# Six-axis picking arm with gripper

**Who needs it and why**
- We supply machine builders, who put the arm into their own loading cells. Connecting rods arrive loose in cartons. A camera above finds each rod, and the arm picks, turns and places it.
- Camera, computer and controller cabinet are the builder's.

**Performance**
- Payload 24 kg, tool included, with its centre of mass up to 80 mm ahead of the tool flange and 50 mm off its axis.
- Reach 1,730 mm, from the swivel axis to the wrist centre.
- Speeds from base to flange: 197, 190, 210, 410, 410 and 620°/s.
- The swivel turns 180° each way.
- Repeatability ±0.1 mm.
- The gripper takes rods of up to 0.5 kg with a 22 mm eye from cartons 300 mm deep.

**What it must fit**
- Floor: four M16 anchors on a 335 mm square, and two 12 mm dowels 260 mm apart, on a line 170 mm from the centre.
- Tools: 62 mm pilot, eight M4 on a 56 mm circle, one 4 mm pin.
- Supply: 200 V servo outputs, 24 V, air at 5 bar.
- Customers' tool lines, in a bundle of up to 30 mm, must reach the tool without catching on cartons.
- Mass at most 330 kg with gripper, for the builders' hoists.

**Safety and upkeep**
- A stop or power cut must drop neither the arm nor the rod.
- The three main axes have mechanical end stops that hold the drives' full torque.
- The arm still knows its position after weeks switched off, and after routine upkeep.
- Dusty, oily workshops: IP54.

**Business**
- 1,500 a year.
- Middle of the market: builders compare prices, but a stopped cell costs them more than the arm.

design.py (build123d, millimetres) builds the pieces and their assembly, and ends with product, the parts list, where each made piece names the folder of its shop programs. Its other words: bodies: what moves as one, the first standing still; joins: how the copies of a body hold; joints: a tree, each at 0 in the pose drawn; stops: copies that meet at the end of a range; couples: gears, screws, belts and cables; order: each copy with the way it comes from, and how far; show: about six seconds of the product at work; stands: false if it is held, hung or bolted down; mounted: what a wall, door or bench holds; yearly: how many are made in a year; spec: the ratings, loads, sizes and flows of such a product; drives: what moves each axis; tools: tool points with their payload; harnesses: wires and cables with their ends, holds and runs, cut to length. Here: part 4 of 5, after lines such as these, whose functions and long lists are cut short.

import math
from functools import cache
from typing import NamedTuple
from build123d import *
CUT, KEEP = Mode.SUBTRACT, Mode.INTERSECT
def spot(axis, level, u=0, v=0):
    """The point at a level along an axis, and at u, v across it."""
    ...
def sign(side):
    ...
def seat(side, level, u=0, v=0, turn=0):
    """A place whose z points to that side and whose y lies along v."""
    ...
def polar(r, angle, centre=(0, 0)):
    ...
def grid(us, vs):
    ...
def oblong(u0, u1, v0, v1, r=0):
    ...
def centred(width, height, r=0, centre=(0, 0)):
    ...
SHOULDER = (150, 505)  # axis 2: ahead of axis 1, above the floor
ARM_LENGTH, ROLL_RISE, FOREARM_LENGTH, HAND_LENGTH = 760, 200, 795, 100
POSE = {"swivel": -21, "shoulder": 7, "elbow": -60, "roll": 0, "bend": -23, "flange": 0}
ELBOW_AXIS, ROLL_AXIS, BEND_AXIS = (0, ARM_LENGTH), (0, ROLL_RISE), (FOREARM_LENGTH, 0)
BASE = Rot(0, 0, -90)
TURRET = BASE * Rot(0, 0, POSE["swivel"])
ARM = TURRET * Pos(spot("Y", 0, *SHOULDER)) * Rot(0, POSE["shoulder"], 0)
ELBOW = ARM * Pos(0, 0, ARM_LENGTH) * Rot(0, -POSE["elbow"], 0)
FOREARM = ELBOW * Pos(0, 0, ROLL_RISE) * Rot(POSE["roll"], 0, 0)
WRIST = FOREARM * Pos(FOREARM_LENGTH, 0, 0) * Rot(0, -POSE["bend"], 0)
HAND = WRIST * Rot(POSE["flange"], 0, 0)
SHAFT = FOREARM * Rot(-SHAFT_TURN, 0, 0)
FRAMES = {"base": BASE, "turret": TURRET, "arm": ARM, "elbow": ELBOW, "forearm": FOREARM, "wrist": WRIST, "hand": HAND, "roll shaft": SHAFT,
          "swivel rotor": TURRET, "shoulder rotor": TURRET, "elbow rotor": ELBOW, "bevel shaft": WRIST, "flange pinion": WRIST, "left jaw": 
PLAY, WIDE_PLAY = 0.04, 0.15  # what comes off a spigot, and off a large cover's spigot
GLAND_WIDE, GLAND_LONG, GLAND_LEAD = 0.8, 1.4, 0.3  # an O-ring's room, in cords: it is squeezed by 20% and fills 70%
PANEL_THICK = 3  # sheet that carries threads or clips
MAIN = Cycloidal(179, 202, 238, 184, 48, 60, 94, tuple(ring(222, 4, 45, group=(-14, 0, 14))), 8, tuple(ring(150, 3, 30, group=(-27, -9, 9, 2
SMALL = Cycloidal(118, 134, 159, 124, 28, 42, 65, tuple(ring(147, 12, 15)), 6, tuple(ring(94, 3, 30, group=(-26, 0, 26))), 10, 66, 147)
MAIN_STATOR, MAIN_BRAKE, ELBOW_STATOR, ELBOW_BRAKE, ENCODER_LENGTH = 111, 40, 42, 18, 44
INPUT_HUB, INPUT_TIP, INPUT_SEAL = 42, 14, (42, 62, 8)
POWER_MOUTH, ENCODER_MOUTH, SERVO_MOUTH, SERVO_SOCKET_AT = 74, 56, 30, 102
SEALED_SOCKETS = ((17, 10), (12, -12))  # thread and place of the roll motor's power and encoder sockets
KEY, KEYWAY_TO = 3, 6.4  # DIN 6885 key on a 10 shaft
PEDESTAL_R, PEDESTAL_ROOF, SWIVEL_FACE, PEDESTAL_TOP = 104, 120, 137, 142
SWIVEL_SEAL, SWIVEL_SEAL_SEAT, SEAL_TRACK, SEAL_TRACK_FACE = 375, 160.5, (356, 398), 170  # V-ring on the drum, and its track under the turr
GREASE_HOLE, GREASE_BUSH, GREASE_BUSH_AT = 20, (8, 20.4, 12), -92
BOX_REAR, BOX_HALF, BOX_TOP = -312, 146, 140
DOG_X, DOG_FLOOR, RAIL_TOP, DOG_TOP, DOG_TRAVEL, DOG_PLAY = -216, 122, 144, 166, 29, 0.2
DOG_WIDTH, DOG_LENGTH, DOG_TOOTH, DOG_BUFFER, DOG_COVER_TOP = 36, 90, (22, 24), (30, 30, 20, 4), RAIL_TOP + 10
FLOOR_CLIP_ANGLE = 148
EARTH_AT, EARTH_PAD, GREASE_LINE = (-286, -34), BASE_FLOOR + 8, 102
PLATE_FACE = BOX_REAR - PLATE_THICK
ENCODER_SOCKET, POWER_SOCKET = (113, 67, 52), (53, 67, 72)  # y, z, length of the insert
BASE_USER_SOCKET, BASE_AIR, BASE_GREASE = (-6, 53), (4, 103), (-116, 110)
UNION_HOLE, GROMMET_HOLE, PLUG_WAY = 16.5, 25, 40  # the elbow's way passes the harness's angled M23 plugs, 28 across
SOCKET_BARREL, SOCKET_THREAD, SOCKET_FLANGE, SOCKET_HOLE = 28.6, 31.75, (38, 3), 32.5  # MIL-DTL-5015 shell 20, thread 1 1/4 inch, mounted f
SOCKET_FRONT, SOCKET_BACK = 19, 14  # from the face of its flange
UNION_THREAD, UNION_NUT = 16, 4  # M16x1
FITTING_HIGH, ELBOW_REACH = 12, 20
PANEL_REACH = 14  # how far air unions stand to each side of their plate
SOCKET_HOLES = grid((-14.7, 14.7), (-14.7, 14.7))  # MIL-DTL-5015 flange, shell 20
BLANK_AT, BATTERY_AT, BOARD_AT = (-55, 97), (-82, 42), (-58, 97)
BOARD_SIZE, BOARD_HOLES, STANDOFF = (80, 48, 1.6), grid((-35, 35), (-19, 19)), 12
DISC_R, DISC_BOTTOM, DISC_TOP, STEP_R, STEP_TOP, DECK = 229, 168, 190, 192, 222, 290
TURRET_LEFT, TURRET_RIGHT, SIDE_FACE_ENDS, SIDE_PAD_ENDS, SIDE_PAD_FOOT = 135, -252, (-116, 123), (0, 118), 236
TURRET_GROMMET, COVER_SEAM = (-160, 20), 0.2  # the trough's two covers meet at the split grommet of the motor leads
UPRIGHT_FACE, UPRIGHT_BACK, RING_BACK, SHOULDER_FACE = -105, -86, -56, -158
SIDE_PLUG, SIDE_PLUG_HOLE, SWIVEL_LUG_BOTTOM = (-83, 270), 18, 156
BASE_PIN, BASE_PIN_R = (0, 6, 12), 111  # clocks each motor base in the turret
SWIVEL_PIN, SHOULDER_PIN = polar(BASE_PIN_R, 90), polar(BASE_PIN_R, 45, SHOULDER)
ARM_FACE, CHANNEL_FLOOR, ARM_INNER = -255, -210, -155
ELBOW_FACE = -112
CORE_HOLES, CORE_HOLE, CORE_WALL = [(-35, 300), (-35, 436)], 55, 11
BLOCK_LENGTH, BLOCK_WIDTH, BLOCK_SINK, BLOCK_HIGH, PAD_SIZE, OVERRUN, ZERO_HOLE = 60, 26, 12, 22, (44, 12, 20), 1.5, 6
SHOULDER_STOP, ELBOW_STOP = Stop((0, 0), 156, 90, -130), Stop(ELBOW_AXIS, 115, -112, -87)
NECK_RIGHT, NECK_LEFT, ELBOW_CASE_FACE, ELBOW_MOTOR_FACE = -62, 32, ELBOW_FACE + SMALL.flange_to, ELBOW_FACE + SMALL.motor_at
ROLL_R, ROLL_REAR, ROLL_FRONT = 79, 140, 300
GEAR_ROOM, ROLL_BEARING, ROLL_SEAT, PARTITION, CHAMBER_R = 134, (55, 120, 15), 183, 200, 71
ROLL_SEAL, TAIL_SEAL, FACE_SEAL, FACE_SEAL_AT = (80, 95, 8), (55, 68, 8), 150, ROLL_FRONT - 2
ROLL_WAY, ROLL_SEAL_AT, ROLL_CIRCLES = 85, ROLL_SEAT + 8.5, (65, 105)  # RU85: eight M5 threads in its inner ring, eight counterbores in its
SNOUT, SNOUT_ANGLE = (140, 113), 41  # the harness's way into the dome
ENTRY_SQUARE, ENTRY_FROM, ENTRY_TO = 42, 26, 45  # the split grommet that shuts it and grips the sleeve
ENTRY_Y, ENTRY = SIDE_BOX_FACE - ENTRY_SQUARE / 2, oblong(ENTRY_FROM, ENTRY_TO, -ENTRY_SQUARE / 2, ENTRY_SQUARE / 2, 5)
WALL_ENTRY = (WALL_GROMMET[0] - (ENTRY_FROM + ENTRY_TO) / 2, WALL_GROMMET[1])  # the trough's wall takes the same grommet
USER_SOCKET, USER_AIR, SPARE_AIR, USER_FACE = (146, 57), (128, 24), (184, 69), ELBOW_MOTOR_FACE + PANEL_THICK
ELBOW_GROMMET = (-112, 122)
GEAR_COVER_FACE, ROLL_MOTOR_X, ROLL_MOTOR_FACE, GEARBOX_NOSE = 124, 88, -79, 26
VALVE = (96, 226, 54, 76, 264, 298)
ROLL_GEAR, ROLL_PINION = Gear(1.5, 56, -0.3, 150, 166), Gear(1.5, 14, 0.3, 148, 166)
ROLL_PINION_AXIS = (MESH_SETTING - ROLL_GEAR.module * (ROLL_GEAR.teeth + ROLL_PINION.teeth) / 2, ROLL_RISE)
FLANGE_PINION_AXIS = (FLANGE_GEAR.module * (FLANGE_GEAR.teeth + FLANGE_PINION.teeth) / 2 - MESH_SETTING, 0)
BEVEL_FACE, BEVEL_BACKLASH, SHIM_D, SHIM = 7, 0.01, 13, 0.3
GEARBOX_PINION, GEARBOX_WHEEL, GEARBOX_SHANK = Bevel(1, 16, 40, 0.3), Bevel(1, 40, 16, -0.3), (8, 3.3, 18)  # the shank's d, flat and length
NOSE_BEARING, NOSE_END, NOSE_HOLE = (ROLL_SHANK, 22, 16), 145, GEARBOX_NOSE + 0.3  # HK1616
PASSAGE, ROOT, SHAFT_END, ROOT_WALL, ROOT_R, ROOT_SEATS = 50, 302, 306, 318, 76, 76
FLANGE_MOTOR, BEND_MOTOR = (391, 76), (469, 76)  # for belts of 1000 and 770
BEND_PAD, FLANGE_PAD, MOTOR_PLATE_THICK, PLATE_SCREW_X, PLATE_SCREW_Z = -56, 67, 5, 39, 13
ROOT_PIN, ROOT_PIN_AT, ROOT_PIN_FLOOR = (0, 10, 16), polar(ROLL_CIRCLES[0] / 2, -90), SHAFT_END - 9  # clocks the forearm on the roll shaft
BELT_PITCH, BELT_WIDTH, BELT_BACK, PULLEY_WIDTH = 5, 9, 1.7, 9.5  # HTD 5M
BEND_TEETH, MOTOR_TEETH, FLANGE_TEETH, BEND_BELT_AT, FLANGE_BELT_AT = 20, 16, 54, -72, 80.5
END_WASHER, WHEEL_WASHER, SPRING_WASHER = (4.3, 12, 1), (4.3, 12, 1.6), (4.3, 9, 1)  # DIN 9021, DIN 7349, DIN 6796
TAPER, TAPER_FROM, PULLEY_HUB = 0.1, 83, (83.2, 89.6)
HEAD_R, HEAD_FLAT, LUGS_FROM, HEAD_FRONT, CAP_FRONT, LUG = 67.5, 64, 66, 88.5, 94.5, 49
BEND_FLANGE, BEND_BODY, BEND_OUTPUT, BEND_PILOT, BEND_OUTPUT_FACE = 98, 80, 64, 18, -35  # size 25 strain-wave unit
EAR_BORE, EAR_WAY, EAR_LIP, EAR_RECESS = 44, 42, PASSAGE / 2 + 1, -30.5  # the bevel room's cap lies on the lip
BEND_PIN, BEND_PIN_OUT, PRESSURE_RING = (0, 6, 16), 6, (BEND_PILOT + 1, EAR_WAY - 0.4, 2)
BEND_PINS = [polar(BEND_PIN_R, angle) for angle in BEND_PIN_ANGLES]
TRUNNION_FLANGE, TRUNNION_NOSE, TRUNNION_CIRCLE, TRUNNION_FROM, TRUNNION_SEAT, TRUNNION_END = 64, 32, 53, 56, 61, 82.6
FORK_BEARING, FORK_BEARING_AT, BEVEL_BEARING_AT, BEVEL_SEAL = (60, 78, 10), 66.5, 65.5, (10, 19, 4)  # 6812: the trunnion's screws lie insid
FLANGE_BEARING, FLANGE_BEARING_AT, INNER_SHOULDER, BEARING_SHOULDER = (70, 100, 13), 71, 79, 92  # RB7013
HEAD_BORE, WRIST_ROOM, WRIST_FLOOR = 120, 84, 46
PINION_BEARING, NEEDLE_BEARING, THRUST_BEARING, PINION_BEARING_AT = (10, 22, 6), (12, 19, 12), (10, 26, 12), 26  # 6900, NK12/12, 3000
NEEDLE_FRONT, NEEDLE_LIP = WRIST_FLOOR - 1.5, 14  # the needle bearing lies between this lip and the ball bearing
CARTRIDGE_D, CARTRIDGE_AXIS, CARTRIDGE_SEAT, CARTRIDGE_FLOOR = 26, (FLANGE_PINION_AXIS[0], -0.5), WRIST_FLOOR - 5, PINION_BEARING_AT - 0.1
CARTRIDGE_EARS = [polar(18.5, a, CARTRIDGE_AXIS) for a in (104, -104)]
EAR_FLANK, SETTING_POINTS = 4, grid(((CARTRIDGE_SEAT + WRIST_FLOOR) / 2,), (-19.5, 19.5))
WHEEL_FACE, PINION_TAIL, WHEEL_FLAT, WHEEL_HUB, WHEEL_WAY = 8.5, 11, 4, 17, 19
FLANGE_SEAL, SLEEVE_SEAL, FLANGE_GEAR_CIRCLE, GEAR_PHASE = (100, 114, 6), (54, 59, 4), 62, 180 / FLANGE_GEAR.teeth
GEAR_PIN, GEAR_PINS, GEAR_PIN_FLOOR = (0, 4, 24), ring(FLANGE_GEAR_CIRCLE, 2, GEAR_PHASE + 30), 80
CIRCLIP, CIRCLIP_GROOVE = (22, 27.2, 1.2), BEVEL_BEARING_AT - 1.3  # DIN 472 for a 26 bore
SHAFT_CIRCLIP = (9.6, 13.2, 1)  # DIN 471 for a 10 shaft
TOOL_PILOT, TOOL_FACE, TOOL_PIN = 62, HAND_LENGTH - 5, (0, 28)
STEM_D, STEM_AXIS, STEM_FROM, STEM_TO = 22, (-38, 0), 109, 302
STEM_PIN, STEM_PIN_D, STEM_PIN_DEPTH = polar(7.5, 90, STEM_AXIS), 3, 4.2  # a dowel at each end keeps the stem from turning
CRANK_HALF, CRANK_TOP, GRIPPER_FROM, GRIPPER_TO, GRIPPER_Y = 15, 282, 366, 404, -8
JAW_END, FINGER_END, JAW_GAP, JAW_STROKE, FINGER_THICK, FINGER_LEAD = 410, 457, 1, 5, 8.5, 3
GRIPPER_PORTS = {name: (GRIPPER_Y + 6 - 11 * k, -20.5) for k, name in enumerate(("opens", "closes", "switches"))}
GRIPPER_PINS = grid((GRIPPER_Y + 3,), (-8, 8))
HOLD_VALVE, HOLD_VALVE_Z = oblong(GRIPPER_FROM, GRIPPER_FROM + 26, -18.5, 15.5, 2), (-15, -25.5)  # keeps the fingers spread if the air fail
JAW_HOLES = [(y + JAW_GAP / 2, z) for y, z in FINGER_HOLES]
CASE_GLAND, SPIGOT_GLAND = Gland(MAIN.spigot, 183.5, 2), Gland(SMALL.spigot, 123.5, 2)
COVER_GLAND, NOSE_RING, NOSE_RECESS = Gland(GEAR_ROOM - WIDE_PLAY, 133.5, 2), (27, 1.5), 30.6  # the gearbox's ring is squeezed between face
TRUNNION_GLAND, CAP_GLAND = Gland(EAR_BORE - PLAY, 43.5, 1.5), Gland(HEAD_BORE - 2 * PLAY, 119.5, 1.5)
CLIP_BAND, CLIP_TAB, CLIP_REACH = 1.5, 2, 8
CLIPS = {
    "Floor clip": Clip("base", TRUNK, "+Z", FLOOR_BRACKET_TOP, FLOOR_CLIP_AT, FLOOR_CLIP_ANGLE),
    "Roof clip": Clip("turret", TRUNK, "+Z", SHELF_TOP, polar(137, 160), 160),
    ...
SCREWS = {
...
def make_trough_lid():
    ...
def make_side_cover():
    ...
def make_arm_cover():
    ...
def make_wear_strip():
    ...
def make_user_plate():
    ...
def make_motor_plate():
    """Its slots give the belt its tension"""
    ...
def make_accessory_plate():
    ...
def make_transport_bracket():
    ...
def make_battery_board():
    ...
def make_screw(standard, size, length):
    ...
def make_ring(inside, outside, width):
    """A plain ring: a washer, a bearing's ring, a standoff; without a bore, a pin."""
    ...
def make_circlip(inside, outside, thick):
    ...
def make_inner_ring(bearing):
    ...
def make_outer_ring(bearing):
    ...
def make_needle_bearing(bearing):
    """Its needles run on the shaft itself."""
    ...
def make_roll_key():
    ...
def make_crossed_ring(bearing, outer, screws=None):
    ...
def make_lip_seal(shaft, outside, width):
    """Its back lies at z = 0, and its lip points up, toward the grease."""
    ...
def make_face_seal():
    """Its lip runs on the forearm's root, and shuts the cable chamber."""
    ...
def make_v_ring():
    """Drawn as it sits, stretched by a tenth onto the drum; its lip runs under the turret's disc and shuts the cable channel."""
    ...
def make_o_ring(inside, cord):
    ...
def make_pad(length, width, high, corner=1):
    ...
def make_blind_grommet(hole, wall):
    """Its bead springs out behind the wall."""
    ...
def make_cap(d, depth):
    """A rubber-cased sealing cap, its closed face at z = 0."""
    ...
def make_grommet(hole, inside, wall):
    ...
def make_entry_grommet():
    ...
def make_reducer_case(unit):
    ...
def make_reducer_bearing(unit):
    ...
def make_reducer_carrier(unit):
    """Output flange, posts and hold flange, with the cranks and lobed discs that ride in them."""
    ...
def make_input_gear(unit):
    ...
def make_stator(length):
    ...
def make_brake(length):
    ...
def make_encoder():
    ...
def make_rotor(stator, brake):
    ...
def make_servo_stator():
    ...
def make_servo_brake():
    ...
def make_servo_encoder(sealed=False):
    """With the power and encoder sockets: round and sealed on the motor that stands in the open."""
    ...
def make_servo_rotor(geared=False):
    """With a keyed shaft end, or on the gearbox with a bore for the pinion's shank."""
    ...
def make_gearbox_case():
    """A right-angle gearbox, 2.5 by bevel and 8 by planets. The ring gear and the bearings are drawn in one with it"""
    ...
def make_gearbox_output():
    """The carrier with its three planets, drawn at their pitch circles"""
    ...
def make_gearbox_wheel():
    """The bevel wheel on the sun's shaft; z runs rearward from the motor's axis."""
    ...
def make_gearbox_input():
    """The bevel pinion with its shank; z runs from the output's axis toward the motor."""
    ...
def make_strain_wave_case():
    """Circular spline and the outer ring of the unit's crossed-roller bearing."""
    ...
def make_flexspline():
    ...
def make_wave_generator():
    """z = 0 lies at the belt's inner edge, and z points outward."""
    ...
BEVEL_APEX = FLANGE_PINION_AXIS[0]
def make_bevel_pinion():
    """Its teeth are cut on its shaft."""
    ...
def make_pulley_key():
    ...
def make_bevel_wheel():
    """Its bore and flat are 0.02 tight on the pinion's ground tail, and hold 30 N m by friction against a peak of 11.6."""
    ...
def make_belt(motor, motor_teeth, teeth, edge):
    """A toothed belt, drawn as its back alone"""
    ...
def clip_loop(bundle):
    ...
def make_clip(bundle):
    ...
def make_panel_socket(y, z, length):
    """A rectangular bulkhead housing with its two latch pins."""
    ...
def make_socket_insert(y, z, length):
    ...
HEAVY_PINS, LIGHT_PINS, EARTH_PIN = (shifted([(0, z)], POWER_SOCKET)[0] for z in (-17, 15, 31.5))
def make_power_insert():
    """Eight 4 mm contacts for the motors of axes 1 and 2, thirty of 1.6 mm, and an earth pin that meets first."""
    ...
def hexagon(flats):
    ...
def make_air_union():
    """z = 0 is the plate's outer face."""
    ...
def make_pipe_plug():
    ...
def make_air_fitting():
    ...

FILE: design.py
def make_grease_elbow():
    bend = PEDESTAL_ROOF - GREASE_LINE
    with BuildPart() as fitting:
        rod(GREASE_PORT.size, "Z", -GREASE_PORT.length, 0)
        slab(hexagon(14), "Z", 0, bend + 8)
        rod(13, "X", 0, ELBOW_REACH, [(0, bend)])
        rod(4, "Z", -GREASE_PORT.length, bend, mode=CUT)
        rod(5, "X", -3, ELBOW_REACH, [(0, bend)], CUT)
    return fitting.part


def make_lock_nut():
    with BuildPart() as nut:
        slab(hexagon(8), "Z", 0, 4.7)
        rod(7.2, "Z", 4.7, 6.2)
        rod(5, "Z", 0, 6.2, mode=CUT)
    return nut.part


def make_nut(size, flats, height):
    with BuildPart() as nut:
        slab(hexagon(flats), "Z", 0, height)
        rod(size, "Z", 0, height, mode=CUT)
    return nut.part


def make_user_socket():
    """z = 0 is the plate's inner face."""
    square, thick = SOCKET_FLANGE
    with BuildPart() as socket:
        turned(stepped([(SOCKET_BARREL, -SOCKET_BACK, -1), (SOCKET_THREAD, -1, SOCKET_FRONT)]))
        rod(27, "Z", SOCKET_FRONT - 2, SOCKET_FRONT, mode=CUT)
        slab(centred(square, square, 4), "Z", -thick, 0)
        rod(3, "Z", -thick, 0, SOCKET_HOLES, CUT)
    return socket.part


def make_battery():
    with BuildPart() as pack:
        slab(centred(60, 34, 3, BATTERY_AT), "X", PLATE_FACE, PLATE_FACE + 18, edge=2)
        tapped("Battery screw")
    return pack.part


VALVE_PORTS = {"supply": 176, "open": 192, "close": 206}


def make_valve():
    x0, x1, y0, y1, z0, z1 = VALVE
    with BuildPart() as valve:
        slab(oblong(y0, y1, z0, z1, 2), "X", 160, x1)
        slab(oblong(y0 + 0.5, y1 - 0.5, z0 + 3, z1 - 2, 3), "X", 160, 130, edge=2)  # pilot
        slab(oblong(y0 + 1, y1 - 1, z0 + 4, z0 + 21, 3), "X", 132, x0, edge=2)  # coil
        turned(stepped([(16, x1 - 1, x1 + 18)], lead=2), "X", ((y0 + y1) / 2, z1 - 12))  # silencer
        rod(10, "Y", y1, y1 + 8, [(x, z1 - 12) for x in VALVE_PORTS.values()])
        cleared("Valve screw")
    return valve.part


def make_gripper_body():
    with BuildPart() as body:
        slab(centred(52, 32, 2, (GRIPPER_Y, 0)), "X", GRIPPER_FROM, GRIPPER_TO)
        slab(oblong(GRIPPER_TO - 10.05, GRIPPER_TO - 3.95, -10.05, 10.05), "Y", GRIPPER_Y - 22, GRIPPER_Y + 22, mode=CUT)
        slab(oblong(GRIPPER_TO - 4, GRIPPER_TO, -6.05, 6.05), "Y", GRIPPER_Y - 22, GRIPPER_Y + 22, mode=CUT)
        slab(oblong(GRIPPER_TO - 11, GRIPPER_TO, -11, 11), "Y", GRIPPER_Y - 0.7, GRIPPER_Y + 0.7)
        slab(oblong(GRIPPER_TO - 13.2, GRIPPER_TO - 9.8, -4.2, 4.2), "Y", GRIPPER_Y - 16, GRIPPER_Y + 16, mode=CUT)
        rod(4, "X", GRIPPER_FROM, GRIPPER_FROM + 20, grid((GRIPPER_Y - 7, GRIPPER_Y + 7), (15,)), CUT)  # spare switch slots
        rod(10, "X", GRIPPER_FROM, GRIPPER_FROM + 16, [GRIPPER_PORTS["switches"]])  # the M8 socket of the jaw switches
        slab(HOLD_VALVE, "Z", *HOLD_VALVE_Z)  # both air lines pass through it; the closing line's pressure opens its non-return valve
        rod(5, "Z", HOLD_VALVE_Z[1], HOLD_VALVE_Z[1] + 1.5, [(GRIPPER_FROM + 16, 0)], CUT)  # its hand vent, sunk
        rod(STEM_PIN_D, "X", GRIPPER_FROM, GRIPPER_FROM + STEM_PIN_DEPTH, GRIPPER_PINS, CUT)
        tapped("Gripper screw")
    return body.part


def make_jaw():
    with BuildPart() as jaw:
        slab(oblong(GRIPPER_TO - 10, GRIPPER_TO - 4, -10, 10), "Y", 0.7, 17)
        slab(oblong(GRIPPER_TO - 4, GRIPPER_TO + 1, -6, 6), "Y", 0.7, 17)
        slab(oblong(GRIPPER_TO + 0.1, JAW_END, -14, 14), "Y", 0.3, 17)
        slab(oblong(GRIPPER_TO - 13, GRIPPER_TO - 10, 0.5, 4), "Y", -10, 10)  # its rack, without teeth
        rod(3, "X", JAW_END, JAW_END - 5.5, JAW_HOLES, CUT)
    return jaw.part


# ---------------------------------------------------------------- assembly

SWIVEL_UNIT, SHOULDER_UNIT, ELBOW_UNIT = TURRET * seat("+Z", SWIVEL_FACE), TURRET * seat("+Y", SHOULDER_FACE, *SHOULDER, 45), ELBOW * seat("+Y", ELBOW_FACE)
MAIN_UNITS = (SWIVEL_UNIT, SHOULDER_UNIT)
MAIN_CARRIERS, ELBOW_CARRIER = (BASE * seat("+Z", SWIVEL_FACE), ARM * seat("+Y", SHOULDER_FACE)), ARM * seat("+Y", ELBOW_FACE, *ELBOW_AXIS)
MAIN_MOTORS = (SWIVEL_UNIT * seat("+Z", MAIN.motor_at, turn=135), SHOULDER_UNIT * seat("+Z", MAIN.motor_at, turn=-45))
ELBOW_MOTOR = ELBOW * seat("+Y", ELBOW_MOTOR_FACE)
SERVOS = (ELBOW * seat("-Y", ROLL_MOTOR_FACE, ROLL_MOTOR_X, ROLL_RISE, -90), FOREARM * seat("+Y", BEND_PAD, *BEND_MOTOR), FOREARM * seat("-Y", FLANGE_PAD, *FLANGE_MOTOR, 180))
ROLL_PINION_PLACE = ELBOW * Pos(0, *ROLL_PINION_AXIS) * Rot(180 / ROLL_PINION.teeth, 0, 0)

ROLL_INPUT = ELBOW * seat("-Y", ROLL_PINION_AXIS[0], ROLL_MOTOR_X, ROLL_RISE, 180 / GEARBOX_PINION.teeth)
ROLL_WHEEL = ELBOW * seat("-X", ROLL_MOTOR_X, *ROLL_PINION_AXIS)
BEVEL_WHEEL_PLACE = WRIST * seat("+X", 0, *FLANGE_PINION_AXIS)
BEND_PULLEYS = (FOREARM * seat("-Y", BEND_BELT_AT, *BEND_MOTOR, 180), FOREARM * seat("+Y", BEND_BELT_AT - PULLEY_WIDTH, *BEND_AXIS))
MOTOR_PULLEY = FOREARM * seat("+Y", FLANGE_BELT_AT, *FLANGE_MOTOR)
STOPS = [ARM * seat("+Y", stop.face, *stop.lay([(0, 0)])[0], -stop.angle) for stop in (SHOULDER_STOP, ELBOW_STOP)]
ENTRY_PLACE = ELBOW * Pos(spot("Y", ENTRY_Y, *SNOUT)) * Rot(0, -SNOUT_ANGLE, 0)
WALL_PLACE = TURRET * Pos(spot("Y", TURRET_RIGHT + ENTRY_SQUARE / 2, *WALL_ENTRY))
BEVEL_PINION_PLACE = WRIST * seat("+Y", BEVEL_APEX)
SETTING_TIPS = [WRIST * seat("+Y", CARTRIDGE_AXIS[0] + EAR_FLANK, *point) for point in SETTING_POINTS]
JAWS = [HAND * Pos(0, GRIPPER_Y, 0) * Rot(turn, 0, 0) * Pos(0, JAW_STROKE, 0) for turn in (0, 180)]
BOARD_PLACE = BASE * seat("+X", PLATE_FACE + STANDOFF, *BOARD_AT)


def screws(name):
    s = SCREWS[name]
    level = s.level + sign(s.side) * PLUG_WASHER * name.endswith("plug")
    return [FRAMES[s.body] * seat(s.side, level, *point) * make_screw(s.standard, s.size, s.length) for point in s.points]


def washers(name):
    s = SCREWS[name]
    return [FRAMES[s.body] * seat(s.side, s.level, *point) * make_ring(s.size + 0.2, s.size + 4, PLUG_WASHER) for point in s.points]


def o_ring(mouth, gland):
    """The O-ring of a gland; z points from its mouth inward."""
    return mouth * Pos(0, 0, gland.depth / 2) * make_o_ring(gland.ring, gland.cord)


def along(places, piece, *levels):
    """A copy of a piece at each place, and at each level along its z."""
    return [place * Pos(0, 0, level) * piece for place in places for level in levels or (0,)]


if __name__ == "__main__":
    assembly = Compound(children=[
        BASE * make_base(),  # Base-1
        BASE * make_connector_plate(),  # Connector plate-1
        BASE * make_battery_cover(),  # Battery cover-1
        BASE * make_blank_cover(),  # Blank cover-1
        BASE * make_tower_lid(),  # Tower lid-1
        BASE * make_battery(),  # Battery pack-1
        BOARD_PLACE * make_battery_board(),  # Battery board-1
        *[BASE * seat("+X", PLATE_FACE, *point) * make_ring(3, 4.2, STANDOFF) for point in SCREWS["Board screw"].points],  # Standoff
        BASE * make_panel_socket(*ENCODER_SOCKET),  # Encoder socket-1
        BASE * make_socket_insert(*ENCODER_SOCKET),  # Encoder insert-1
        BASE * make_panel_socket(*POWER_SOCKET),  # Power socket-1
        BASE * make_power_insert(),  # Power insert-1
        BASE * seat("-X", BOX_REAR, *BASE_USER_SOCKET) * make_user_socket(),  # Base user socket-1
        *[BASE * seat("-X", PLATE_FACE, *point) * make_air_union() for point in (BASE_AIR, BASE_GREASE)],  # Air union
        *[BASE * seat("+X", BOX_REAR, *point) * make_nut(UNION_THREAD, 21, UNION_NUT) for point in (BASE_AIR, BASE_GREASE)],  # Union nut
        BASE * seat("-X", PLATE_FACE - PANEL_REACH, *BASE_GREASE) * make_pipe_plug(),  # Pipe plug-1
        BASE * seat("-Z", PEDESTAL_ROOF) * make_grease_elbow(),  # Grease elbow-1
        BASE * seat("-X", GREASE_BUSH_AT, 0, GREASE_LINE) * make_ring(*GREASE_BUSH),  # Grease grommet-1
        BASE * seat("-Z", DRAIN.level, *DRAIN.points[0]) * make_screw(DRAIN.standard, DRAIN.size, DRAIN.length),  # Base drain-1
        BASE * Pos(0, 0, SWIVEL_SEAL_SEAT) * make_v_ring(),  # Swivel seal-1
        BASE * make_stop_dog(),  # Stop dog-1
        BASE * make_dog_cover(),  # Dog cover-1
        BASE * make_floor_bracket(),  # Floor bracket-1
        *[BASE * Pos(DOG_X, side * (DOG_TRAVEL + (DOG_LENGTH + DOG_BUFFER[1]) / 2), DOG_FLOOR) * make_pad(*DOG_BUFFER) for side in (-1, 1)],  # Dog buffer
        TURRET * make_turret(),  # Turret-1
        TURRET * make_trough_cover(),  # Trough cover-1
        TURRET * make_trough_lid(),  # Trough lid-1
        TURRET * make_side_cover(),  # Side cover-1
        TURRET * seat("+Y", TURRET_RIGHT - PANEL_THICK, *SIDE_PLUG) * make_blind_grommet(SIDE_PLUG_HOLE, PANEL_THICK),  # Side plug-1
        TURRET * make_transport_bracket(),  # Transport bracket-1
        WALL_PLACE * make_entry_grommet(),  # Wall grommet-1
        TURRET * seat("-Z", DECK + 2, *TURRET_GROMMET) * make_grommet(GROMMET_HOLE, 14, 2),  # Trough grommet-1
        *along(STOPS, make_stop_block()),  # Stop block
        *[place * Pos(0, side * (BLOCK_WIDTH + PAD_SIZE[1] - 2 * PLAY) / 2, 1) * make_pad(*PAD_SIZE) for place in STOPS for side in (-1, 1)],  # Stop buffer
        *along([unit * Pos(*SWIVEL_PIN) for unit in MAIN_UNITS], make_ring(*BASE_PIN), MAIN.flange_to + 1),  # Motor base pin
        *along(MAIN_UNITS, make_reducer_case(MAIN)),  # Main reducer case
        *along(MAIN_UNITS, make_reducer_bearing(MAIN), 24, MAIN.length - 19),  # Main reducer bearing
        *along(MAIN_CARRIERS, make_reducer_carrier(MAIN)),  # Main reducer carrier
        *along(MAIN_MOTORS, make_input_gear(MAIN), -MAIN.motor_at),  # Main input gear
        *along(MAIN_CARRIERS, make_o_ring(MAIN.o_ring, 2.5), 1),  # Carrier O-ring
        *[o_ring(unit * Pos(0, 0, MAIN.flange_to), CASE_GLAND) for unit in MAIN_UNITS],  # Case O-ring
        *along(MAIN_UNITS, make_motor_base(), MAIN.flange_to),  # Motor base
        *[place * seat("-Z", -10) * make_lip_seal(*INPUT_SEAL) for place in (*MAIN_MOTORS, ELBOW_MOTOR)],  # Input seal
        *along(MAIN_MOTORS, make_stator(MAIN_STATOR)),  # Main motor stator
        *along(MAIN_MOTORS, make_rotor(MAIN_STATOR, MAIN_BRAKE)),  # Main motor rotor
        *along(MAIN_MOTORS, make_brake(MAIN_BRAKE), MAIN_STATOR),  # Main motor brake
        *along(MAIN_MOTORS, make_encoder(), MAIN_STATOR + MAIN_BRAKE),  # Main motor encoder
        ARM * make_lower_arm(),  # Lower arm-1
        ARM * make_arm_cover(),  # Arm cover-1
        ARM * make_wear_strip(),  # Wear strip-1
        *[ARM * seat("-Y", ARM_INNER, *point) * make_blind_grommet(CORE_HOLE, CORE_WALL) for point in CORE_HOLES],  # Core plug
        ELBOW * make_elbow_housing(),  # Elbow housing-1
        ELBOW_UNIT * make_reducer_case(SMALL),  # Elbow reducer case-1
        *along([ELBOW_UNIT], make_reducer_bearing(SMALL), 24, SMALL.length - 19),  # Elbow reducer bearing
        ELBOW_CARRIER * make_reducer_carrier(SMALL),  # Elbow reducer carrier-1
        ELBOW_UNIT * make_input_gear(SMALL),  # Elbow input gear-1
        ELBOW_CARRIER * Pos(0, 0, 1) * make_o_ring(SMALL.o_ring, 2.5),  # Elbow O-ring-1
        o_ring(ELBOW * seat("+Y", ELBOW_CASE_FACE), SPIGOT_GLAND),  # Spigot O-ring-1
        ELBOW_MOTOR * make_stator(ELBOW_STATOR),  # Elbow motor stator-1
        ELBOW_MOTOR * make_rotor(ELBOW_STATOR, ELBOW_BRAKE),  # Elbow motor rotor-1
        ELBOW_MOTOR * Pos(0, 0, ELBOW_STATOR) * make_brake(ELBOW_BRAKE),  # Elbow motor brake-1
        ELBOW_MOTOR * Pos(0, 0, ELBOW_STATOR + ELBOW_BRAKE) * make_encoder(),  # Elbow motor encoder-1
        ELBOW * make_dome_cover(),  # Dome cover-1
        ENTRY_PLACE * make_entry_grommet(),  # Dome grommet-1
        ELBOW * seat("+X", 145, *ELBOW_GROMMET) * make_grommet(PLUG_WAY, 10, 11),  # Elbow grommet-1
        ELBOW * make_user_plate(),  # User plate-1
        ELBOW * seat("+Y", ELBOW_MOTOR_FACE, *USER_SOCKET, 45) * make_user_socket(),  # Elbow user socket-1
        ELBOW * seat("+Y", USER_FACE, *USER_AIR) * make_air_union(),  # Air union-3
        ELBOW * seat("-Y", ELBOW_MOTOR_FACE, *USER_AIR) * make_nut(UNION_THREAD, 21, UNION_NUT),  # Union nut-3
        ELBOW * seat("+Y", USER_FACE + PANEL_REACH, *USER_AIR) * make_air_fitting(),  # Air fitting-1
        ELBOW * seat("+Y", USER_FACE, *SPARE_AIR) * make_air_union(),  # Air union-4
        ELBOW * seat("-Y", ELBOW_MOTOR_FACE, *SPARE_AIR) * make_nut(UNION_THREAD, 21, UNION_NUT),  # Union nut-4
        ELBOW * seat("+Y", USER_FACE + PANEL_REACH, *SPARE_AIR) * make_pipe_plug(),  # Pipe plug-2
        ELBOW * make_accessory_plate(),  # Accessory plate-1
        ELBOW * make_valve(),  # Gripper valve-1
        ELBOW * make_gear_cover(),  # Gear cover-1
        o_ring(ELBOW * seat("+X", ROLL_REAR, *ROLL_AXIS), COVER_GLAND),  # Gear cover O-ring-1
        ELBOW * seat("+X", GEAR_COVER_FACE + GLAND_WIDE * NOSE_RING[1] / 2, *ROLL_PINION_AXIS) * make_o_ring(*NOSE_RING),  # Gearbox O-ring-1
        ELBOW * seat("+X", FACE_SEAL_AT, *ROLL_AXIS) * make_face_seal(),  # Face seal-1
        ELBOW * make_gearbox_case(),  # Roll gearbox case-1
        ROLL_PINION_PLACE * make_gearbox_output(),  # Roll gearbox output-1
        ROLL_WHEEL * make_gearbox_wheel(),  # Roll gearbox wheel-1
        ROLL_INPUT * make_gearbox_input(),  # Roll gearbox input-1
        ROLL_PINION_PLACE * make_roll_pinion(),  # Roll pinion-1
        ROLL_PINION_PLACE * make_roll_key(),  # Roll key-1
        ELBOW * seat("-X", NOSE_END, *ROLL_PINION_AXIS) * make_needle_bearing(NOSE_BEARING),  # Nose bearing-1
        ELBOW * seat("-Y", ROLL_PINION_AXIS[0] - GEARBOX_NOSE / 2 - MESH_SCREW.length, *MESH_SCREW.points[0]) * make_screw(MESH_SCREW.standard, MESH_SCREW.size, MESH_SCREW.length),  # Mesh screw-1
        SERVOS[0] * make_servo_stator(),  # Roll motor stator-1
        ROLL_INPUT * Pos(0, 0, ROLL_PINION_AXIS[0] - ROLL_MOTOR_FACE) * make_servo_rotor(geared=True),  # Roll motor rotor-1
        SERVOS[0] * make_servo_brake(),  # Roll motor brake-1
        SERVOS[0] * make_servo_encoder(sealed=True),  # Roll motor encoder-1
        *along(SERVOS[1:], make_servo_stator()),  # Wrist motor stator
        *along(SERVOS[1:], make_servo_rotor()),  # Wrist motor rotor
        *along(SERVOS[1:], make_servo_brake()),  # Wrist motor brake
        *along(SERVOS[1:], make_servo_encoder()),  # Wrist motor encoder
        ELBOW * seat("+X", ROLL_SEAT - ROLL_BEARING[2], *ROLL_AXIS) * make_crossed_ring(ROLL_BEARING, True, ROLL_CIRCLES[1]),  # Roll bearing outer-1
        FOREARM * seat("+X", ROLL_SEAT - ROLL_BEARING[2]) * make_crossed_ring(ROLL_BEARING, False, ROLL_CIRCLES[0]),  # Roll bearing inner-1
        ELBOW * seat("-X", ROLL_SEAL_AT, *ROLL_AXIS) * make_lip_seal(*ROLL_SEAL),  # Roll seal-1
        ELBOW * seat("+X", GEAR_COVER_FACE + 1, *ROLL_AXIS) * make_lip_seal(*TAIL_SEAL),  # Tail seal-1
        SHAFT * make_roll_shaft(),  # Roll shaft-1
        SHAFT * make_loop_post(),  # Loop post-1
        FOREARM * make_roll_gear(),  # Roll gear-1
        FOREARM * make_forearm(),  # Forearm-1
        FOREARM * seat("+X", SHAFT_END - 6, *ROOT_PIN_AT) * make_ring(*ROOT_PIN),  # Root pin-1
        FOREARM * make_right_fork_cover(),  # Right fork cover-1
        FOREARM * make_left_fork_cover(),  # Left fork cover-1
        *along(SERVOS[1:], make_motor_plate(), -MOTOR_PLATE_THICK),  # Motor plate
        *along(BEND_PULLEYS, make_bend_pulley()),  # Bend pulley
        *[place * seat("+X", KEYWAY_TO - 0.2 + 6, 0, PULLEY_WIDTH / 2) * make_screw("ISO4026", 3, 6) for place in BEND_PULLEYS],  # Bend set screw
        FOREARM * make_belt(BEND_MOTOR, BEND_TEETH, BEND_TEETH, BEND_BELT_AT),  # Bend belt-1
        FOREARM * make_strain_wave_case(),  # Circular spline-1
        FOREARM * seat("-Y", BEND_BELT_AT, *BEND_AXIS, 180) * make_wave_generator(),  # Wave generator-1
        WRIST * make_flexspline(),  # Flexspline-1
        MOTOR_PULLEY * make_motor_pulley(),  # Motor pulley-1
        MOTOR_PULLEY * seat("+X", KEYWAY_TO - 0.2 + 3, 0, PULLEY_WIDTH / 2) * make_screw("ISO4026", 3, 3),  # Pulley set screw-1
        FOREARM * make_belt(FLANGE_MOTOR, MOTOR_TEETH, FLANGE_TEETH, FLANGE_BELT_AT),  # Flange belt-1
        WRIST * seat("-Y", FLANGE_BELT_AT + PULLEY_WIDTH, turn=180) * make_flange_pulley(),  # Flange pulley-1
        WRIST * seat("+Y", PULLEY_HUB[0]) * make_pulley_key(),  # Pulley key-1
        WRIST * seat("+Y", PULLEY_HUB[1]) * make_ring(*END_WASHER),  # Pulley washer-1
        WRIST * make_wrist_housing(),  # Wrist housing-1
        *[WRIST * seat("-Y", BEND_OUTPUT_FACE + BEND_PIN_OUT, *point) * make_ring(*BEND_PIN) for point in BEND_PINS],  # Bend pin
        WRIST * make_pressure_ring(),  # Pressure ring-1
        WRIST * seat("+Y", EAR_LIP) * make_cap(EAR_BORE, 4),  # Ear cap-1
        WRIST * make_trunnion_shim(),  # Trunnion shim-1
        WRIST * make_trunnion(),  # Trunnion-1
        o_ring(WRIST * seat("-Y", TRUNNION_SEAT), TRUNNION_GLAND),  # Trunnion O-ring-1
        FOREARM * seat("+Y", FORK_BEARING_AT, *BEND_AXIS) * make_outer_ring(FORK_BEARING),  # Fork bearing outer-1
        WRIST * seat("+Y", FORK_BEARING_AT) * make_inner_ring(FORK_BEARING),  # Fork bearing inner-1
        WRIST * seat("-Y", BEVEL_BEARING_AT, turn=180) * make_circlip(*CIRCLIP),  # Circlip-1
        WRIST * seat("+Y", BEVEL_COLLAR) * make_circlip(*SHAFT_CIRCLIP),  # Shaft circlip-1
        BEVEL_PINION_PLACE * make_bevel_pinion(),  # Bevel pinion-1
        WRIST * seat("-Y", TRUNNION_END) * make_lip_seal(*BEVEL_SEAL),  # Bevel seal-1
        BEVEL_WHEEL_PLACE * make_bevel_wheel(),  # Bevel wheel-1
        BEVEL_WHEEL_PLACE * seat("-Z", PINION_BEARING_AT) * make_ring(PINION_BEARING[0] + 0.1, SHIM_D, SHIM),  # Wheel shim-1
        BEVEL_WHEEL_PLACE * seat("-Z", WHEEL_FACE) * make_ring(*WHEEL_WASHER),  # Wheel washer-1
        WRIST * make_pinion_cartridge(),  # Pinion cartridge-1
        *[WRIST * seat("+X", WRIST_FLOOR, *point) * make_ring(*SPRING_WASHER) for point in CARTRIDGE_EARS],  # Cartridge washer
        *along(SETTING_TIPS, make_screw(SETTING_SCREWS.standard, SETTING_SCREWS.size, SETTING_SCREWS.length), SETTING_SCREWS.length),  # Setting screw
        BEVEL_WHEEL_PLACE * seat("-Z", NEEDLE_FRONT) * make_needle_bearing(NEEDLE_BEARING),  # Needle bearing-1
        WRIST * Pos(0, *FLANGE_PINION_AXIS) * make_flange_pinion(),  # Flange pinion-1
        BEVEL_WHEEL_PLACE * Pos(0, 0, PINION_BEARING_AT) * make_outer_ring(PINION_BEARING),  # Pinion bearing outer-1
        BEVEL_WHEEL_PLACE * Pos(0, 0, PINION_BEARING_AT) * make_inner_ring(PINION_BEARING),  # Pinion bearing inner-1
        WRIST * seat("+Y", BEVEL_BEARING_AT) * make_outer_ring(THRUST_BEARING),  # Thrust bearing outer-1
        WRIST * seat("+Y", BEVEL_BEARING_AT) * make_inner_ring(THRUST_BEARING),  # Thrust bearing inner-1
        WRIST * seat("+X", FLANGE_BEARING_AT) * make_crossed_ring(FLANGE_BEARING, True),  # Flange bearing outer-1
        HAND * seat("+X", FLANGE_BEARING_AT) * make_crossed_ring(FLANGE_BEARING, False),  # Flange bearing inner-1
        WRIST * seat("+X", WRIST_FLOOR - SLEEVE_SEAL[2]) * make_lip_seal(*SLEEVE_SEAL),  # Sleeve seal-1
        WRIST * seat("-X", CAP_FRONT) * make_lip_seal(*FLANGE_SEAL),  # Flange seal-1
        WRIST * make_wrist_cap(),  # Wrist cap-1
        WRIST * make_presser_ring(),  # Presser ring-1
        o_ring(WRIST * seat("-X", HEAD_FRONT), CAP_GLAND),  # Wrist cap O-ring-1
        HAND * make_tool_flange(),  # Tool flange-1
        HAND * make_clamp_ring(),  # Clamp ring-1
        HAND * Rot(GEAR_PHASE, 0, 0) * make_flange_gear(),  # Flange gear-1
        *[HAND * seat("-X", GEAR_PIN_FLOOR - 1, *point) * make_ring(*GEAR_PIN) for point in GEAR_PINS],  # Gear pin
        HAND * seat("+X", HAND_LENGTH - 5, *TOOL_PIN) * make_ring(0, 4, 10),  # Tool pin-1
        HAND * make_tool_adapter(),  # Tool adapter-1
        HAND * make_stem(),  # Stem-1
        *[HAND * seat("+X", level - 4, *STEM_PIN) * make_ring(0, STEM_PIN_D, 8) for level in (STEM_FROM, STEM_TO)],  # Stem pin
        HAND * make_crank(),  # Gripper bracket-1
        *[HAND * seat("+X", GRIPPER_FROM - 4, *point) * make_ring(0, STEM_PIN_D, 8) for point in GRIPPER_PINS],  # Gripper pin
        HAND * make_gripper_body(),  # Gripper body-1
        *along(JAWS, make_jaw()),  # Gripper jaw
        *[place * Pos(JAW_END, JAW_GAP / 2, 0) * make_finger() for place in JAWS],  # Finger
        CLIPS["Floor clip"].place * make_clip(CLIPS["Floor clip"].bundle),  # Floor clip-1
        CLIPS["Roof clip"].place * make_clip(CLIPS["Roof clip"].bundle),  # Roof clip-1
        CLIPS["Turret clip"].place * make_clip(CLIPS["Turret clip"].bundle),  # Turret clip-1
        CLIPS["Lower clip"].place * make_clip(CLIPS["Lower clip"].bundle),  # Lower clip-1
        CLIPS["Upper clip"].place * make_clip(CLIPS["Upper clip"].bundle),  # Upper clip-1
        CLIPS["Barrel clip"].place * make_clip(CLIPS["Barrel clip"].bundle),  # Barrel clip-1
        CLIPS["Chamber clip"].place * make_clip(CLIPS["Chamber clip"].bundle),  # Chamber clip-1
        CLIPS["Conduit clip"].place * make_clip(CLIPS["Conduit clip"].bundle),  # Conduit clip-1
        CLIPS["Loop clip"].place * make_clip(CLIPS["Loop clip"].bundle),  # Loop clip-1
        CLIPS["Root clip"].place * make_clip(CLIPS["Root clip"].bundle),  # Root clip-1
        *[CLIPS[name].place * seat("-Z", -PANEL_THICK) * make_lock_nut() for name in TOOL_CLIPS],  # Clip nut
        CLIPS["Turret clip"].place * Pos(0, 0, CLIP_TAB) * make_lock_nut(),  # Clip nut-3
        *washers("Shoulder grease plug"),  # Shoulder grease plug washer
        *washers("Elbow grease plug"),  # Elbow grease plug washer
        *washers("Roll grease plug"),  # Roll grease plug washer
        *washers("Swivel vent plug"),  # Swivel vent plug washer
        *washers("Shoulder vent plug"),  # Shoulder vent plug washer
        *washers("Elbow vent plug"),  # Elbow vent plug washer
        *washers("Bend grease plug"),  # Bend grease plug washer
        *washers("Bevel grease plug"),  # Bevel grease plug washer
        *washers("Bevel vent plug"),  # Bevel vent plug washer
        *washers("Flange grease plug"),  # Flange grease plug washer
        *washers("Flange vent plug"),  # Flange vent plug washer
        *screws("Swivel carrier screw"),  # Swivel carrier screw
        *screws("Connector plate screw"),  # Connector plate screw
        *screws("Tower lid screw"),  # Tower lid screw
        *screws("Battery cover screw"),  # Battery cover screw
        *screws("Battery screw"),  # Battery screw
        *screws("Blank cover screw"),  # Blank cover screw
        *screws("Socket screw"),  # Socket screw

        *screws("Base socket screw"),  # Base socket screw
        *screws("Board screw"),  # Board screw
        *screws("Earth screw"),  # Earth screw
        *screws("Screen screw"),  # Screen screw
        *screws("Dog cover screw"),  # Dog cover screw
        *screws("Floor bracket screw"),  # Floor bracket screw
        *screws("Swivel case screw"),  # Swivel case screw
        *screws("Swivel motor screw"),  # Swivel motor screw
        *screws("Swivel draw screw"),  # Swivel draw screw
        *screws("Shoulder case screw"),  # Shoulder case screw
        *screws("Shoulder motor screw"),  # Shoulder motor screw
        *screws("Shoulder draw screw"),  # Shoulder draw screw
        *screws("Shoulder buffer screw"),  # Shoulder buffer screw
        *screws("Trough cover screw"),  # Trough cover screw
        *screws("Trough lid screw"),  # Trough lid screw
        *screws("Side cover screw"),  # Side cover screw
        *screws("Bracket screw"),  # Bracket screw
        *screws("Shoulder carrier screw"),  # Shoulder carrier screw
        *screws("Elbow carrier screw"),  # Elbow carrier screw
        *screws("Arm cover screw"),  # Arm cover screw
        *screws("Wear strip screw"),  # Wear strip screw
        *screws("Elbow buffer screw"),  # Elbow buffer screw
        *screws("Elbow case screw"),  # Elbow case screw
        *screws("Elbow motor screw"),  # Elbow motor screw
        *screws("Elbow draw screw"),  # Elbow draw screw
        *screws("Roll bearing screw"),  # Roll bearing screw
        *screws("Gear cover screw"),  # Gear cover screw
        *screws("Gearbox screw"),  # Gearbox screw
        *screws("Roll motor screw"),  # Roll motor screw
        *screws("Dome screw"),  # Dome screw
        *screws("User plate screw"),  # User plate screw
        *screws("Elbow socket screw"),  # Elbow socket screw
        *screws("Accessory screw"),  # Accessory screw
        *screws("Valve screw"),  # Valve screw
        *screws("Roll gear screw"),  # Roll gear screw
        *screws("Roll shaft screw"),  # Roll shaft screw
        *screws("Loop post screw"),  # Loop post screw
        *screws("Root screw"),  # Root screw
        *screws("Bend case screw"),  # Bend case screw
        *screws("Bend plate screw"),  # Bend plate screw
        *screws("Flange plate screw"),  # Flange plate screw
        *screws("Bend motor screw"),  # Bend motor screw
        *screws("Flange motor screw"),  # Flange motor screw
        *screws("Bend output screw"),  # Bend output screw
        *screws("Pulley screw"),  # Pulley screw
        *screws("Trunnion screw"),  # Trunnion screw
        *screws("Cartridge screw"),  # Cartridge screw
        *screws("Wheel screw"),  # Wheel screw
        *screws("Wrist cap screw"),  # Wrist cap screw
        *screws("Presser screw"),  # Presser screw
        *screws("Key hole screw"),  # Key hole screw
        *screws("Flange gear screw"),  # Flange gear screw
        *screws("Adapter screw"),  # Adapter screw
        *screws("Stem screw"),  # Stem screw
        *screws("Crank screw"),  # Crank screw
        *screws("Gripper screw"),  # Gripper screw
        *screws("Left finger screw"),  # Left finger screw
        *screws("Right finger screw"),  # Right finger screw
        *screws("Right cover screw"),  # Right cover screw
        *screws("Left cover screw"),  # Left cover screw
        *screws("Floor clip screw"),  # Floor clip screw
        *screws("Roof clip screw"),  # Roof clip screw
        *screws("Turret clip screw"),  # Turret clip screw
        *screws("Lower clip screw"),  # Lower clip screw
        *screws("Upper clip screw"),  # Upper clip screw
        *screws("Barrel clip screw"),  # Barrel clip screw
        *screws("Chamber clip screw"),  # Chamber clip screw
        *screws("Conduit clip screw"),  # Conduit clip screw
        *screws("Loop clip screw"),  # Loop clip screw
        *screws("Root clip screw"),  # Root clip screw
        *screws("Shoulder grease plug"),  # Shoulder grease plug
        *screws("Elbow grease plug"),  # Elbow grease plug
        *screws("Roll grease plug"),  # Roll grease plug
        *screws("Swivel vent plug"),  # Swivel vent plug
        *screws("Shoulder vent plug"),  # Shoulder vent plug
        *screws("Elbow vent plug"),  # Elbow vent plug
        *screws("Bend grease plug"),  # Bend grease plug
        *screws("Bevel grease plug"),  # Bevel grease plug
        *screws("Bevel vent plug"),  # Bevel vent plug
        *screws("Flange grease plug"),  # Flange grease plug
        *screws("Flange vent plug"),  # Flange vent plug
    ])


# ---------------------------------------------------------------- wiring

def at(frame, x=0, y=0, z=0):
    return [round(c, 3) for c in (frame * Pos(x, y, z)).position]


def way(frame, side, length=1):
    local = spot(side, sign(side)) if isinstance(side, str) else Vector(side).normalized()
    return [round(c, 6) for c in (frame * Pos(local * length)).position - frame.position]


def led(frame, *points):
    return [at(frame, *point) for point in points]


def wire_end(on, by, frame, point, out, **more):
    """Where wires end; sides in more (exit, row) are the frame's."""
    return {"on": on, "by": by, "at": at(frame, *point), "out": way(frame, out), **{key: way(frame, value) if key in ("exit", "row") else value for key, value in more.items()}}


def hold(frame, point, side, **more):
    return {"at": at(frame, *point), "along": way(frame, side), **more}


def clip_hold(name, past=0, **more):
    """The middle of a clip's loop, or a breakout that lies past it."""
    x, z = clip_loop(CLIPS[name].bundle)
    return hold(CLIPS[name].place, (x, past, z), "-Y" if past < 0 else "+Y", **more)


def covered(cover, *via):
    return {"via": list(via), "cover": cover}


def rolling_loop(frame, axis, centre, r, first, turn, last):
    """A U that rolls round an axis: clockwise from first (angle, level) to the angle turn, and back to last."""
    rise = (last[1] - first[1]) / 2
    out, back = ([(a, level) for a in range(round(angle) - 25, turn, -30)] for angle, level in (first, last))
    bend = [(turn - math.degrees(rise * math.sin(t) / r), first[1] + rise * (1 - math.cos(t))) for t in (k * math.pi / 4 for k in range(5))]
    return led(frame, *(spot(axis, level, *polar(r, a, centre)) for a, level in out + bend + back[::-1]))


# Rails, all fused in the controller's cabinet, through the three sockets of the connector plate:
#   motors    200 V three-phase from one servo amplifier an axis: 16.7 A for axes 1 and 2, 6.9 A for axis 3, 2.8 A for axes 4 to 6; power socket
#   brakes    24 V from one brake output an axis: 0.42 A for axes 1 to 3, 0.3 A for axes 4 to 6; power socket.
#             The cabinet's stop button drops the contactor of both rails, and the brakes close by their springs.
#   encoders  5 V, 0.15 A, serial data and 3.6 V, fused on the battery board, to keep the count: three twisted pairs in a screen, from the encoder socket.
#             Each screen's drain wire has a pin in every plug, and is earthed at the encoder's case and at the amplifier.
#   tool      24 V, 0.2 A from the controller's inputs and outputs: valve coil and two jaw switches; user socket and 17 single wires
#   air       5 bar from the inlet to the outlet on the elbow housing, and on through the valve to the gripper.
#             With its coil off the valve spreads the fingers, so that a stop drops nothing.
#             If the air fails, the non-return valve in the gripper shuts it in on the spreading side.
AXES = {"swivel": ("4 mm2", 16.7, 0.42), "shoulder": ("4 mm2", 16.7, 0.42), "elbow": ("AWG18", 6.9, 0.42),
        "roll": ("AWG22", 2.8, 0.3), "bend": ("AWG22", 2.8, 0.3), "flange": ("AWG22", 2.8, 0.3)}
POWER_CORES = [("U", "red"), ("V", "white"), ("PE", "green-yellow"), ("BRAKE+", "orange"), ("BRAKE-", "grey"), ("W", "blue")]
ENCODER_CORES = [("5V", "red", 0.15), ("0V", "black", 0.15), ("DATA+", "blue", 0.02), ("DATA-", "white", 0.02), ("BAT", "orange", 0.001), ("GND", "brown", 0.001),
                 ("SCREEN", "clear", 0)]
INSIDE = PLATE_FACE + PANEL_REACH


def net(core, axis):
    number = list(AXES).index(axis) + 1
    return core if core in ("PE", "GND") else f"{core}{number}" if core == "BAT" else f"{core}_{number}"


ARM_ENDS = {
    "heavy": wire_end("Power socket-1", "heavy-duty 8", BASE, (INSIDE, *HEAVY_PINS), "+X", drawn="Power insert-1", amps=40, mm2=6),
    "light": wire_end("Power socket-1", "heavy-duty 30", BASE, (INSIDE, *LIGHT_PINS), "+X", drawn="Power insert-1", amps=10, mm2=2.5),
    "earth pin": wire_end("Power insert-1", "screw", BASE, (INSIDE, *EARTH_PIN), "+X"),
    "signal": wire_end("Encoder socket-1", "heavy-duty 42", BASE, (INSIDE, *ENCODER_SOCKET[:2]), "+X", drawn="Encoder insert-1", amps=5, keyed="insert's length"),
    "user in": wire_end("Base user socket-1", "solder", BASE, (BOX_REAR + SOCKET_BACK, *BASE_USER_SOCKET), "+X", pitch=1.3, row="+Z"),
    "air in": wire_end("Air union-1", "fitting", BASE, (INSIDE, *BASE_AIR), "+X"),
    "earth": wire_end("Earth screw-1", "ring M5", BASE, (*EARTH_AT, EARTH_PAD), "+X", row="+Z"),
    "backup": {"board": "Battery board-1", "ref": "J3"},
    "air out": wire_end("Air union-3", "fitting", ELBOW, spot("Y", USER_FACE - PANEL_REACH, *USER_AIR), "-Y"),
}
for axis_name, kind, k, place, stator, brake, side in (("swivel", "Main", 1, MAIN_MOTORS[0], MAIN_STATOR, MAIN_BRAKE, "+Y"),
                                                       ("shoulder", "Main", 2, MAIN_MOTORS[1], MAIN_STATOR, MAIN_BRAKE, None),
                                                       ("elbow", "Elbow", 1, ELBOW_MOTOR, ELBOW_STATOR, ELBOW_BRAKE, "+Y")):
    words = {"exit": side} if side else {}
    ARM_ENDS[f"{axis_name} motor"] = wire_end(f"{kind} motor stator-{k}", "M23 6", place, (POWER_MOUTH, 0, stator - 15), "+X", **words)
    ARM_ENDS[f"{axis_name} encoder"] = wire_end(f"{kind} motor encoder-{k}", "M12 8", place, (ENCODER_MOUTH, 0, stator + brake + 30), "+X", **words)
for end_name, plug_name, (_, v) in zip(("roll motor", "roll encoder"), ("M17 6", "M12 8"), SEALED_SOCKETS):
    ARM_ENDS[end_name] = wire_end("Roll motor encoder-1", plug_name, SERVOS[0], (SERVO_MOUTH, v, SERVO_SOCKET_AT), "+X", exit="-Z")

# The wrist has a harness of its own, which parts from the arm's at two plugs in the side box.
WRIST_ENDS, WRIST_AXES = {}, ("bend", "flange")
for end_name, plug_name, point in (("wrist power", "Micro-Fit 2x6", (218, -152, 207)), ("wrist signal", "DF11 2x7", (199, -166, 207))):
    inline = {"by": plug_name, "body": "elbow", "at": at(ELBOW, *point), "row": way(ELBOW, "+X")}
    ARM_ENDS[end_name] = {**inline, "out": way(ELBOW, "-Z"), "mates": f"Wrist.{end_name}"}
    WRIST_ENDS[end_name] = {**inline, "out": way(ELBOW, "+Z"), "mates": f"Arm.{end_name}"}
for k, (axis_name, v, words) in enumerate((("bend", 9, {"exit": "-Z"}), ("flange", -9, {})), 1):
    WRIST_ENDS[f"{axis_name} motor"] = wire_end(f"Wrist motor encoder-{k}", "Micro-Fit 2x3", SERVOS[k], (SERVO_MOUTH, v, SERVO_SOCKET_AT), "+X", row="+Y", **words)
    WRIST_ENDS[f"{axis_name} encoder"] = wire_end(f"Wrist motor encoder-{k}", "JST GH 7", SERVOS[k], (SERVO_MOUTH, -v, SERVO_SOCKET_AT), "+X", row="+Y", **words)

# The elbow's user socket has a tail of its own, which is plugged to the arm's harness in the side box too.
USER_LINK = {"by": "Micro-Fit 2x9", "body": "elbow", "at": at(ELBOW, 255, -128, 195), "row": way(ELBOW, "+Z")}
ARM_ENDS["user link"] = {**USER_LINK, "out": way(ELBOW, "-Y"), "mates": "User.user link"}
USER_ENDS = {"user link": {**USER_LINK, "out": way(ELBOW, "+Y"), "mates": "Arm.user link", "after": "User plate screw-1"},
             "user out": wire_end("Elbow user socket-1", "solder", ELBOW, spot("Y", ELBOW_MOTOR_FACE - SOCKET_BACK, *USER_SOCKET), "-Y", pitch=1.3, row="+X")}
USER_PINS = range(1, 18)


def clip_holds(*names, after=None):
    return {name.lower(): clip_hold(name, by=f"{name}-1", after=after or f"{name} screw-1") for name in names}


ARM_HOLDS = {
    **clip_holds("Floor clip", after="@floor bracket"), **clip_holds(*SIDE_CLIPS, after="@side cover"), **clip_holds("Roof clip", "Lower clip", "Upper clip", "Barrel clip"),
    "trough grommet": hold(TURRET, (*TURRET_GROMMET, DECK + 1), "+Z", by="Trough grommet-1", after="Trough grommet-1"),
    "wall grommet": hold(WALL_PLACE, ((ENTRY_FROM + ENTRY_TO) / 2, 0, 0), "+X", by="Wall grommet-1", after="Wall grommet-1"),
    "dome grommet": hold(ENTRY_PLACE, ((ENTRY_FROM + ENTRY_TO) / 2, 0, 0), "+X", by="Dome grommet-1", after="Dome grommet-1"),
    "elbow grommet": hold(ELBOW, (150, *ELBOW_GROMMET), "-X", by="Elbow grommet-1", after="Elbow grommet-1"),
    "box": hold(BASE, (-205, 35, 45), "+X"), "trough": hold(TURRET, (-146, -75, 252), (0.3, -1, 0.1)), "deck": hold(TURRET, (*TURRET_GROMMET, DECK + 13), "+Z"),
    "dome": hold(ENTRY_PLACE, (62, 0, 0), "+X"), "side": hold(ELBOW, (130, *ELBOW_GROMMET), "-X"),
    "barrel": clip_hold("Barrel clip", -18),
}
ARM_RUNS = [
    ["heavy", 115, "box"], ["light", 125, "box"], ["earth pin", 140, "box"], ["signal", 145, "box"],
    covered("ties", "user in", 120, "box"), ["air in", 130, "box"], ["earth", 115, "box"], covered("ties", "backup", 160, "box"),
    covered("sleeve", "box", 91, "floor clip"),
    covered("sleeve", "floor clip", 780, *rolling_loop(BASE, "Z", (0, 0), 163, (FLOOR_CLIP_ANGLE, 39), 49, (160 + POSE["swivel"], 194)), "roof clip"),
    covered("sleeve", "roof clip", 156, *led(TURRET, (-158, 15, 200), (-156, -30, 230)), "trough"),
    covered("sleeve", "trough", 116, *led(TURRET, (-158, -20, 258)), "trough grommet"), covered("sleeve", "trough grommet", 12, "deck"),
    covered("sleeve", "deck", 108, "swivel motor"), ["deck", 212, *led(TURRET, (-140, 12, 400)), "swivel encoder"],
    covered("sleeve", "deck", 327, *led(TURRET, (-145, 25, 420), (-70, 50, 498)), "shoulder motor"),
    ["deck", 392, *led(TURRET, (-145, 45, 420), (-50, 120, 498)), "shoulder encoder"],
    covered("sleeve", "trough", 230, *led(TURRET, (-118, -155, 250), (-76, -214, 252)), "wall grommet"),
    covered("sleeve", "wall grommet", 126, *led(TURRET, (50, -232, 254)), "turret clip"),
    covered("sleeve", "turret clip", 510, *led(ARM, (-15, -265, 0)), "lower clip"),
    covered("sleeve", "lower clip", 221, "upper clip"),
    covered("sleeve", "upper clip", 490, *led(ARM, (-28, -225, 620), (5, -210, 735), (90, -185, 735)), "dome grommet"),
    covered("sleeve", "dome grommet", 26.5, "dome"),
    ["dome", 420, *led(ELBOW, (228, -168, 182), (252, -152, 160), (220, -140, 138), (186, -112, 104), (174, -66, 96)), "air out"],
    covered("ties", "dome", 110, *led(ELBOW, (225, -176, 186)), "user link"),
    covered("sleeve", "dome", 215, *led(ELBOW, (218, -155, 185), (226, -112, 168), (192, -107, 130)), "elbow grommet"), covered("sleeve", "elbow grommet", 20, "side"),
    covered("sleeve", "side", 115, *led(ELBOW, (100, -100, 130)), "roll motor"), ["side", 120, *led(ELBOW, (90, -95, 125)), "roll encoder"],
    covered("sleeve", "side", 215, *led(ELBOW, (95, -80, 122), (72, -36, 112), (20, -30, 95)), "barrel clip"),
    covered("sleeve", "barrel clip", 18, "barrel"),
    covered("sleeve", "barrel", 185, *led(ELBOW, (-92, 0, 98), (-100, 50, 85)), "elbow motor"), ["barrel", 235, *led(ELBOW, (-88, 5, 105), (-80, 90, 85)), "elbow encoder"],
    ["dome", 65, "wrist power"], ["dome", 55, "wrist signal"],
]
WRIST_HOLDS = {**clip_holds("Chamber clip", "Root clip"), "plugs": hold(ELBOW, (212, -118, 246), "+Y"), "hump": hold(FOREARM, (316, -19, 55), (1, -0.45, 0.05))}
WRIST_RUNS = [
    ["wrist power", 58, "plugs"], ["wrist signal", 70, "plugs"],
    covered("sleeve", "plugs", 105, *led(ELBOW, (220, -80, 244), (213, -52, 248)), "chamber clip"),
    covered("sleeve", "chamber clip", 400, *rolling_loop(ELBOW, "X", ROLL_AXIS, 63, (112, 210), -32, (67, 295)), "root clip"),
    covered("sleeve", "root clip", 53, *led(FOREARM, (296, 5, 57), (304, -10, 55)), "hump"),
    ["hump", 55, "flange motor"], ["hump", 48, "flange encoder"],
    covered("ties", "hump", 210, *led(FOREARM, (365, -39, 49), (408, -39, 49), (434, -15, 52), (432, 15, 78)), "bend motor"),
    ["hump", 195, *led(FOREARM, (365, -34, 49), (403, -34, 49), (430, -12, 52), (435, 15, 62)), "bend encoder"],
]


def motor_wires(axis, start, end):
    """The wires of a motor and its brake; start and end are each a plug and the pin before the first."""
    gauge, amps, brake_amps = AXES[axis]
    return [[net(core, axis), f"{start[0]}.{start[1] + pin}", f"{end[0]}.{end[1] + pin}", f"{'AWG24' if 'BRAKE' in core else gauge} PTFE flex 600 V {colour}",
             brake_amps if "BRAKE" in core else amps * (core != "PE")] for pin, (core, colour) in enumerate(POWER_CORES, 1)]


def encoder_cable(axis, start, end):
    return {"kind": "3x2x0.14 twisted-pair screened robot cable with drain wire", "d": 4.4, "from": start[0], "to": end[0],
            "cores": [[net(core, axis), str(start[1] + pin), str(end[1] + pin), colour, load] for pin, (core, colour, load) in enumerate(ENCODER_CORES, 1)]}


ARM_WIRES = [["PE", "earth pin.1", "earth.1", "4 mm2 PTFE green-yellow"], *([f"USER{k}", f"user in.{k}", f"user link.{k}", "AWG24 PTFE flex white", 0.2] for k in USER_PINS)]
ARM_CABLES = [{"kind": "PU hose 8x5", "d": 8, "from": "air in", "to": "air out"}]
WRIST_WIRES, WRIST_CABLES, PINS_TAKEN = [], [], {"heavy": 0, "light": 0}
for k, axis_name in enumerate(AXES):
    power_end, signal_end = (f"{axis_name} motor", 0), (f"{axis_name} encoder", 0)
    if axis_name in WRIST_AXES:
        links = [(end_name, len(cores) * WRIST_AXES.index(axis_name)) for end_name, cores in (("wrist power", POWER_CORES), ("wrist signal", ENCODER_CORES))]
        WRIST_WIRES += motor_wires(axis_name, links[0], power_end)
        WRIST_CABLES.append(encoder_cable(axis_name, links[1], signal_end))
        power_end, signal_end = links
    for wire_net, _, far_end, size, load in motor_wires(axis_name, power_end, power_end):
        contacts = "heavy" if size.startswith("4 mm2") else "light"
        PINS_TAKEN[contacts] += 1
        ARM_WIRES.append([wire_net, f"{contacts}.{PINS_TAKEN[contacts]}", far_end, size, load])
    ARM_WIRES += [[net(core, axis_name), f"backup.{2 * k + pin}", f"signal.{len(ENCODER_CORES) * k + 4 + pin}", f"AWG26 {colour}", load] for pin, (core, colour, load) in enumerate(ENCODER_CORES[4:6], 1)]
    ARM_CABLES.append(encoder_cable(axis_name, ("signal", len(ENCODER_CORES) * k), signal_end))


def valve_port(name):
    return wire_end("Gripper valve-1", "fitting", ELBOW, (VALVE_PORTS[name], VALVE[3] + 8, VALVE[5] - 12), "+Y")
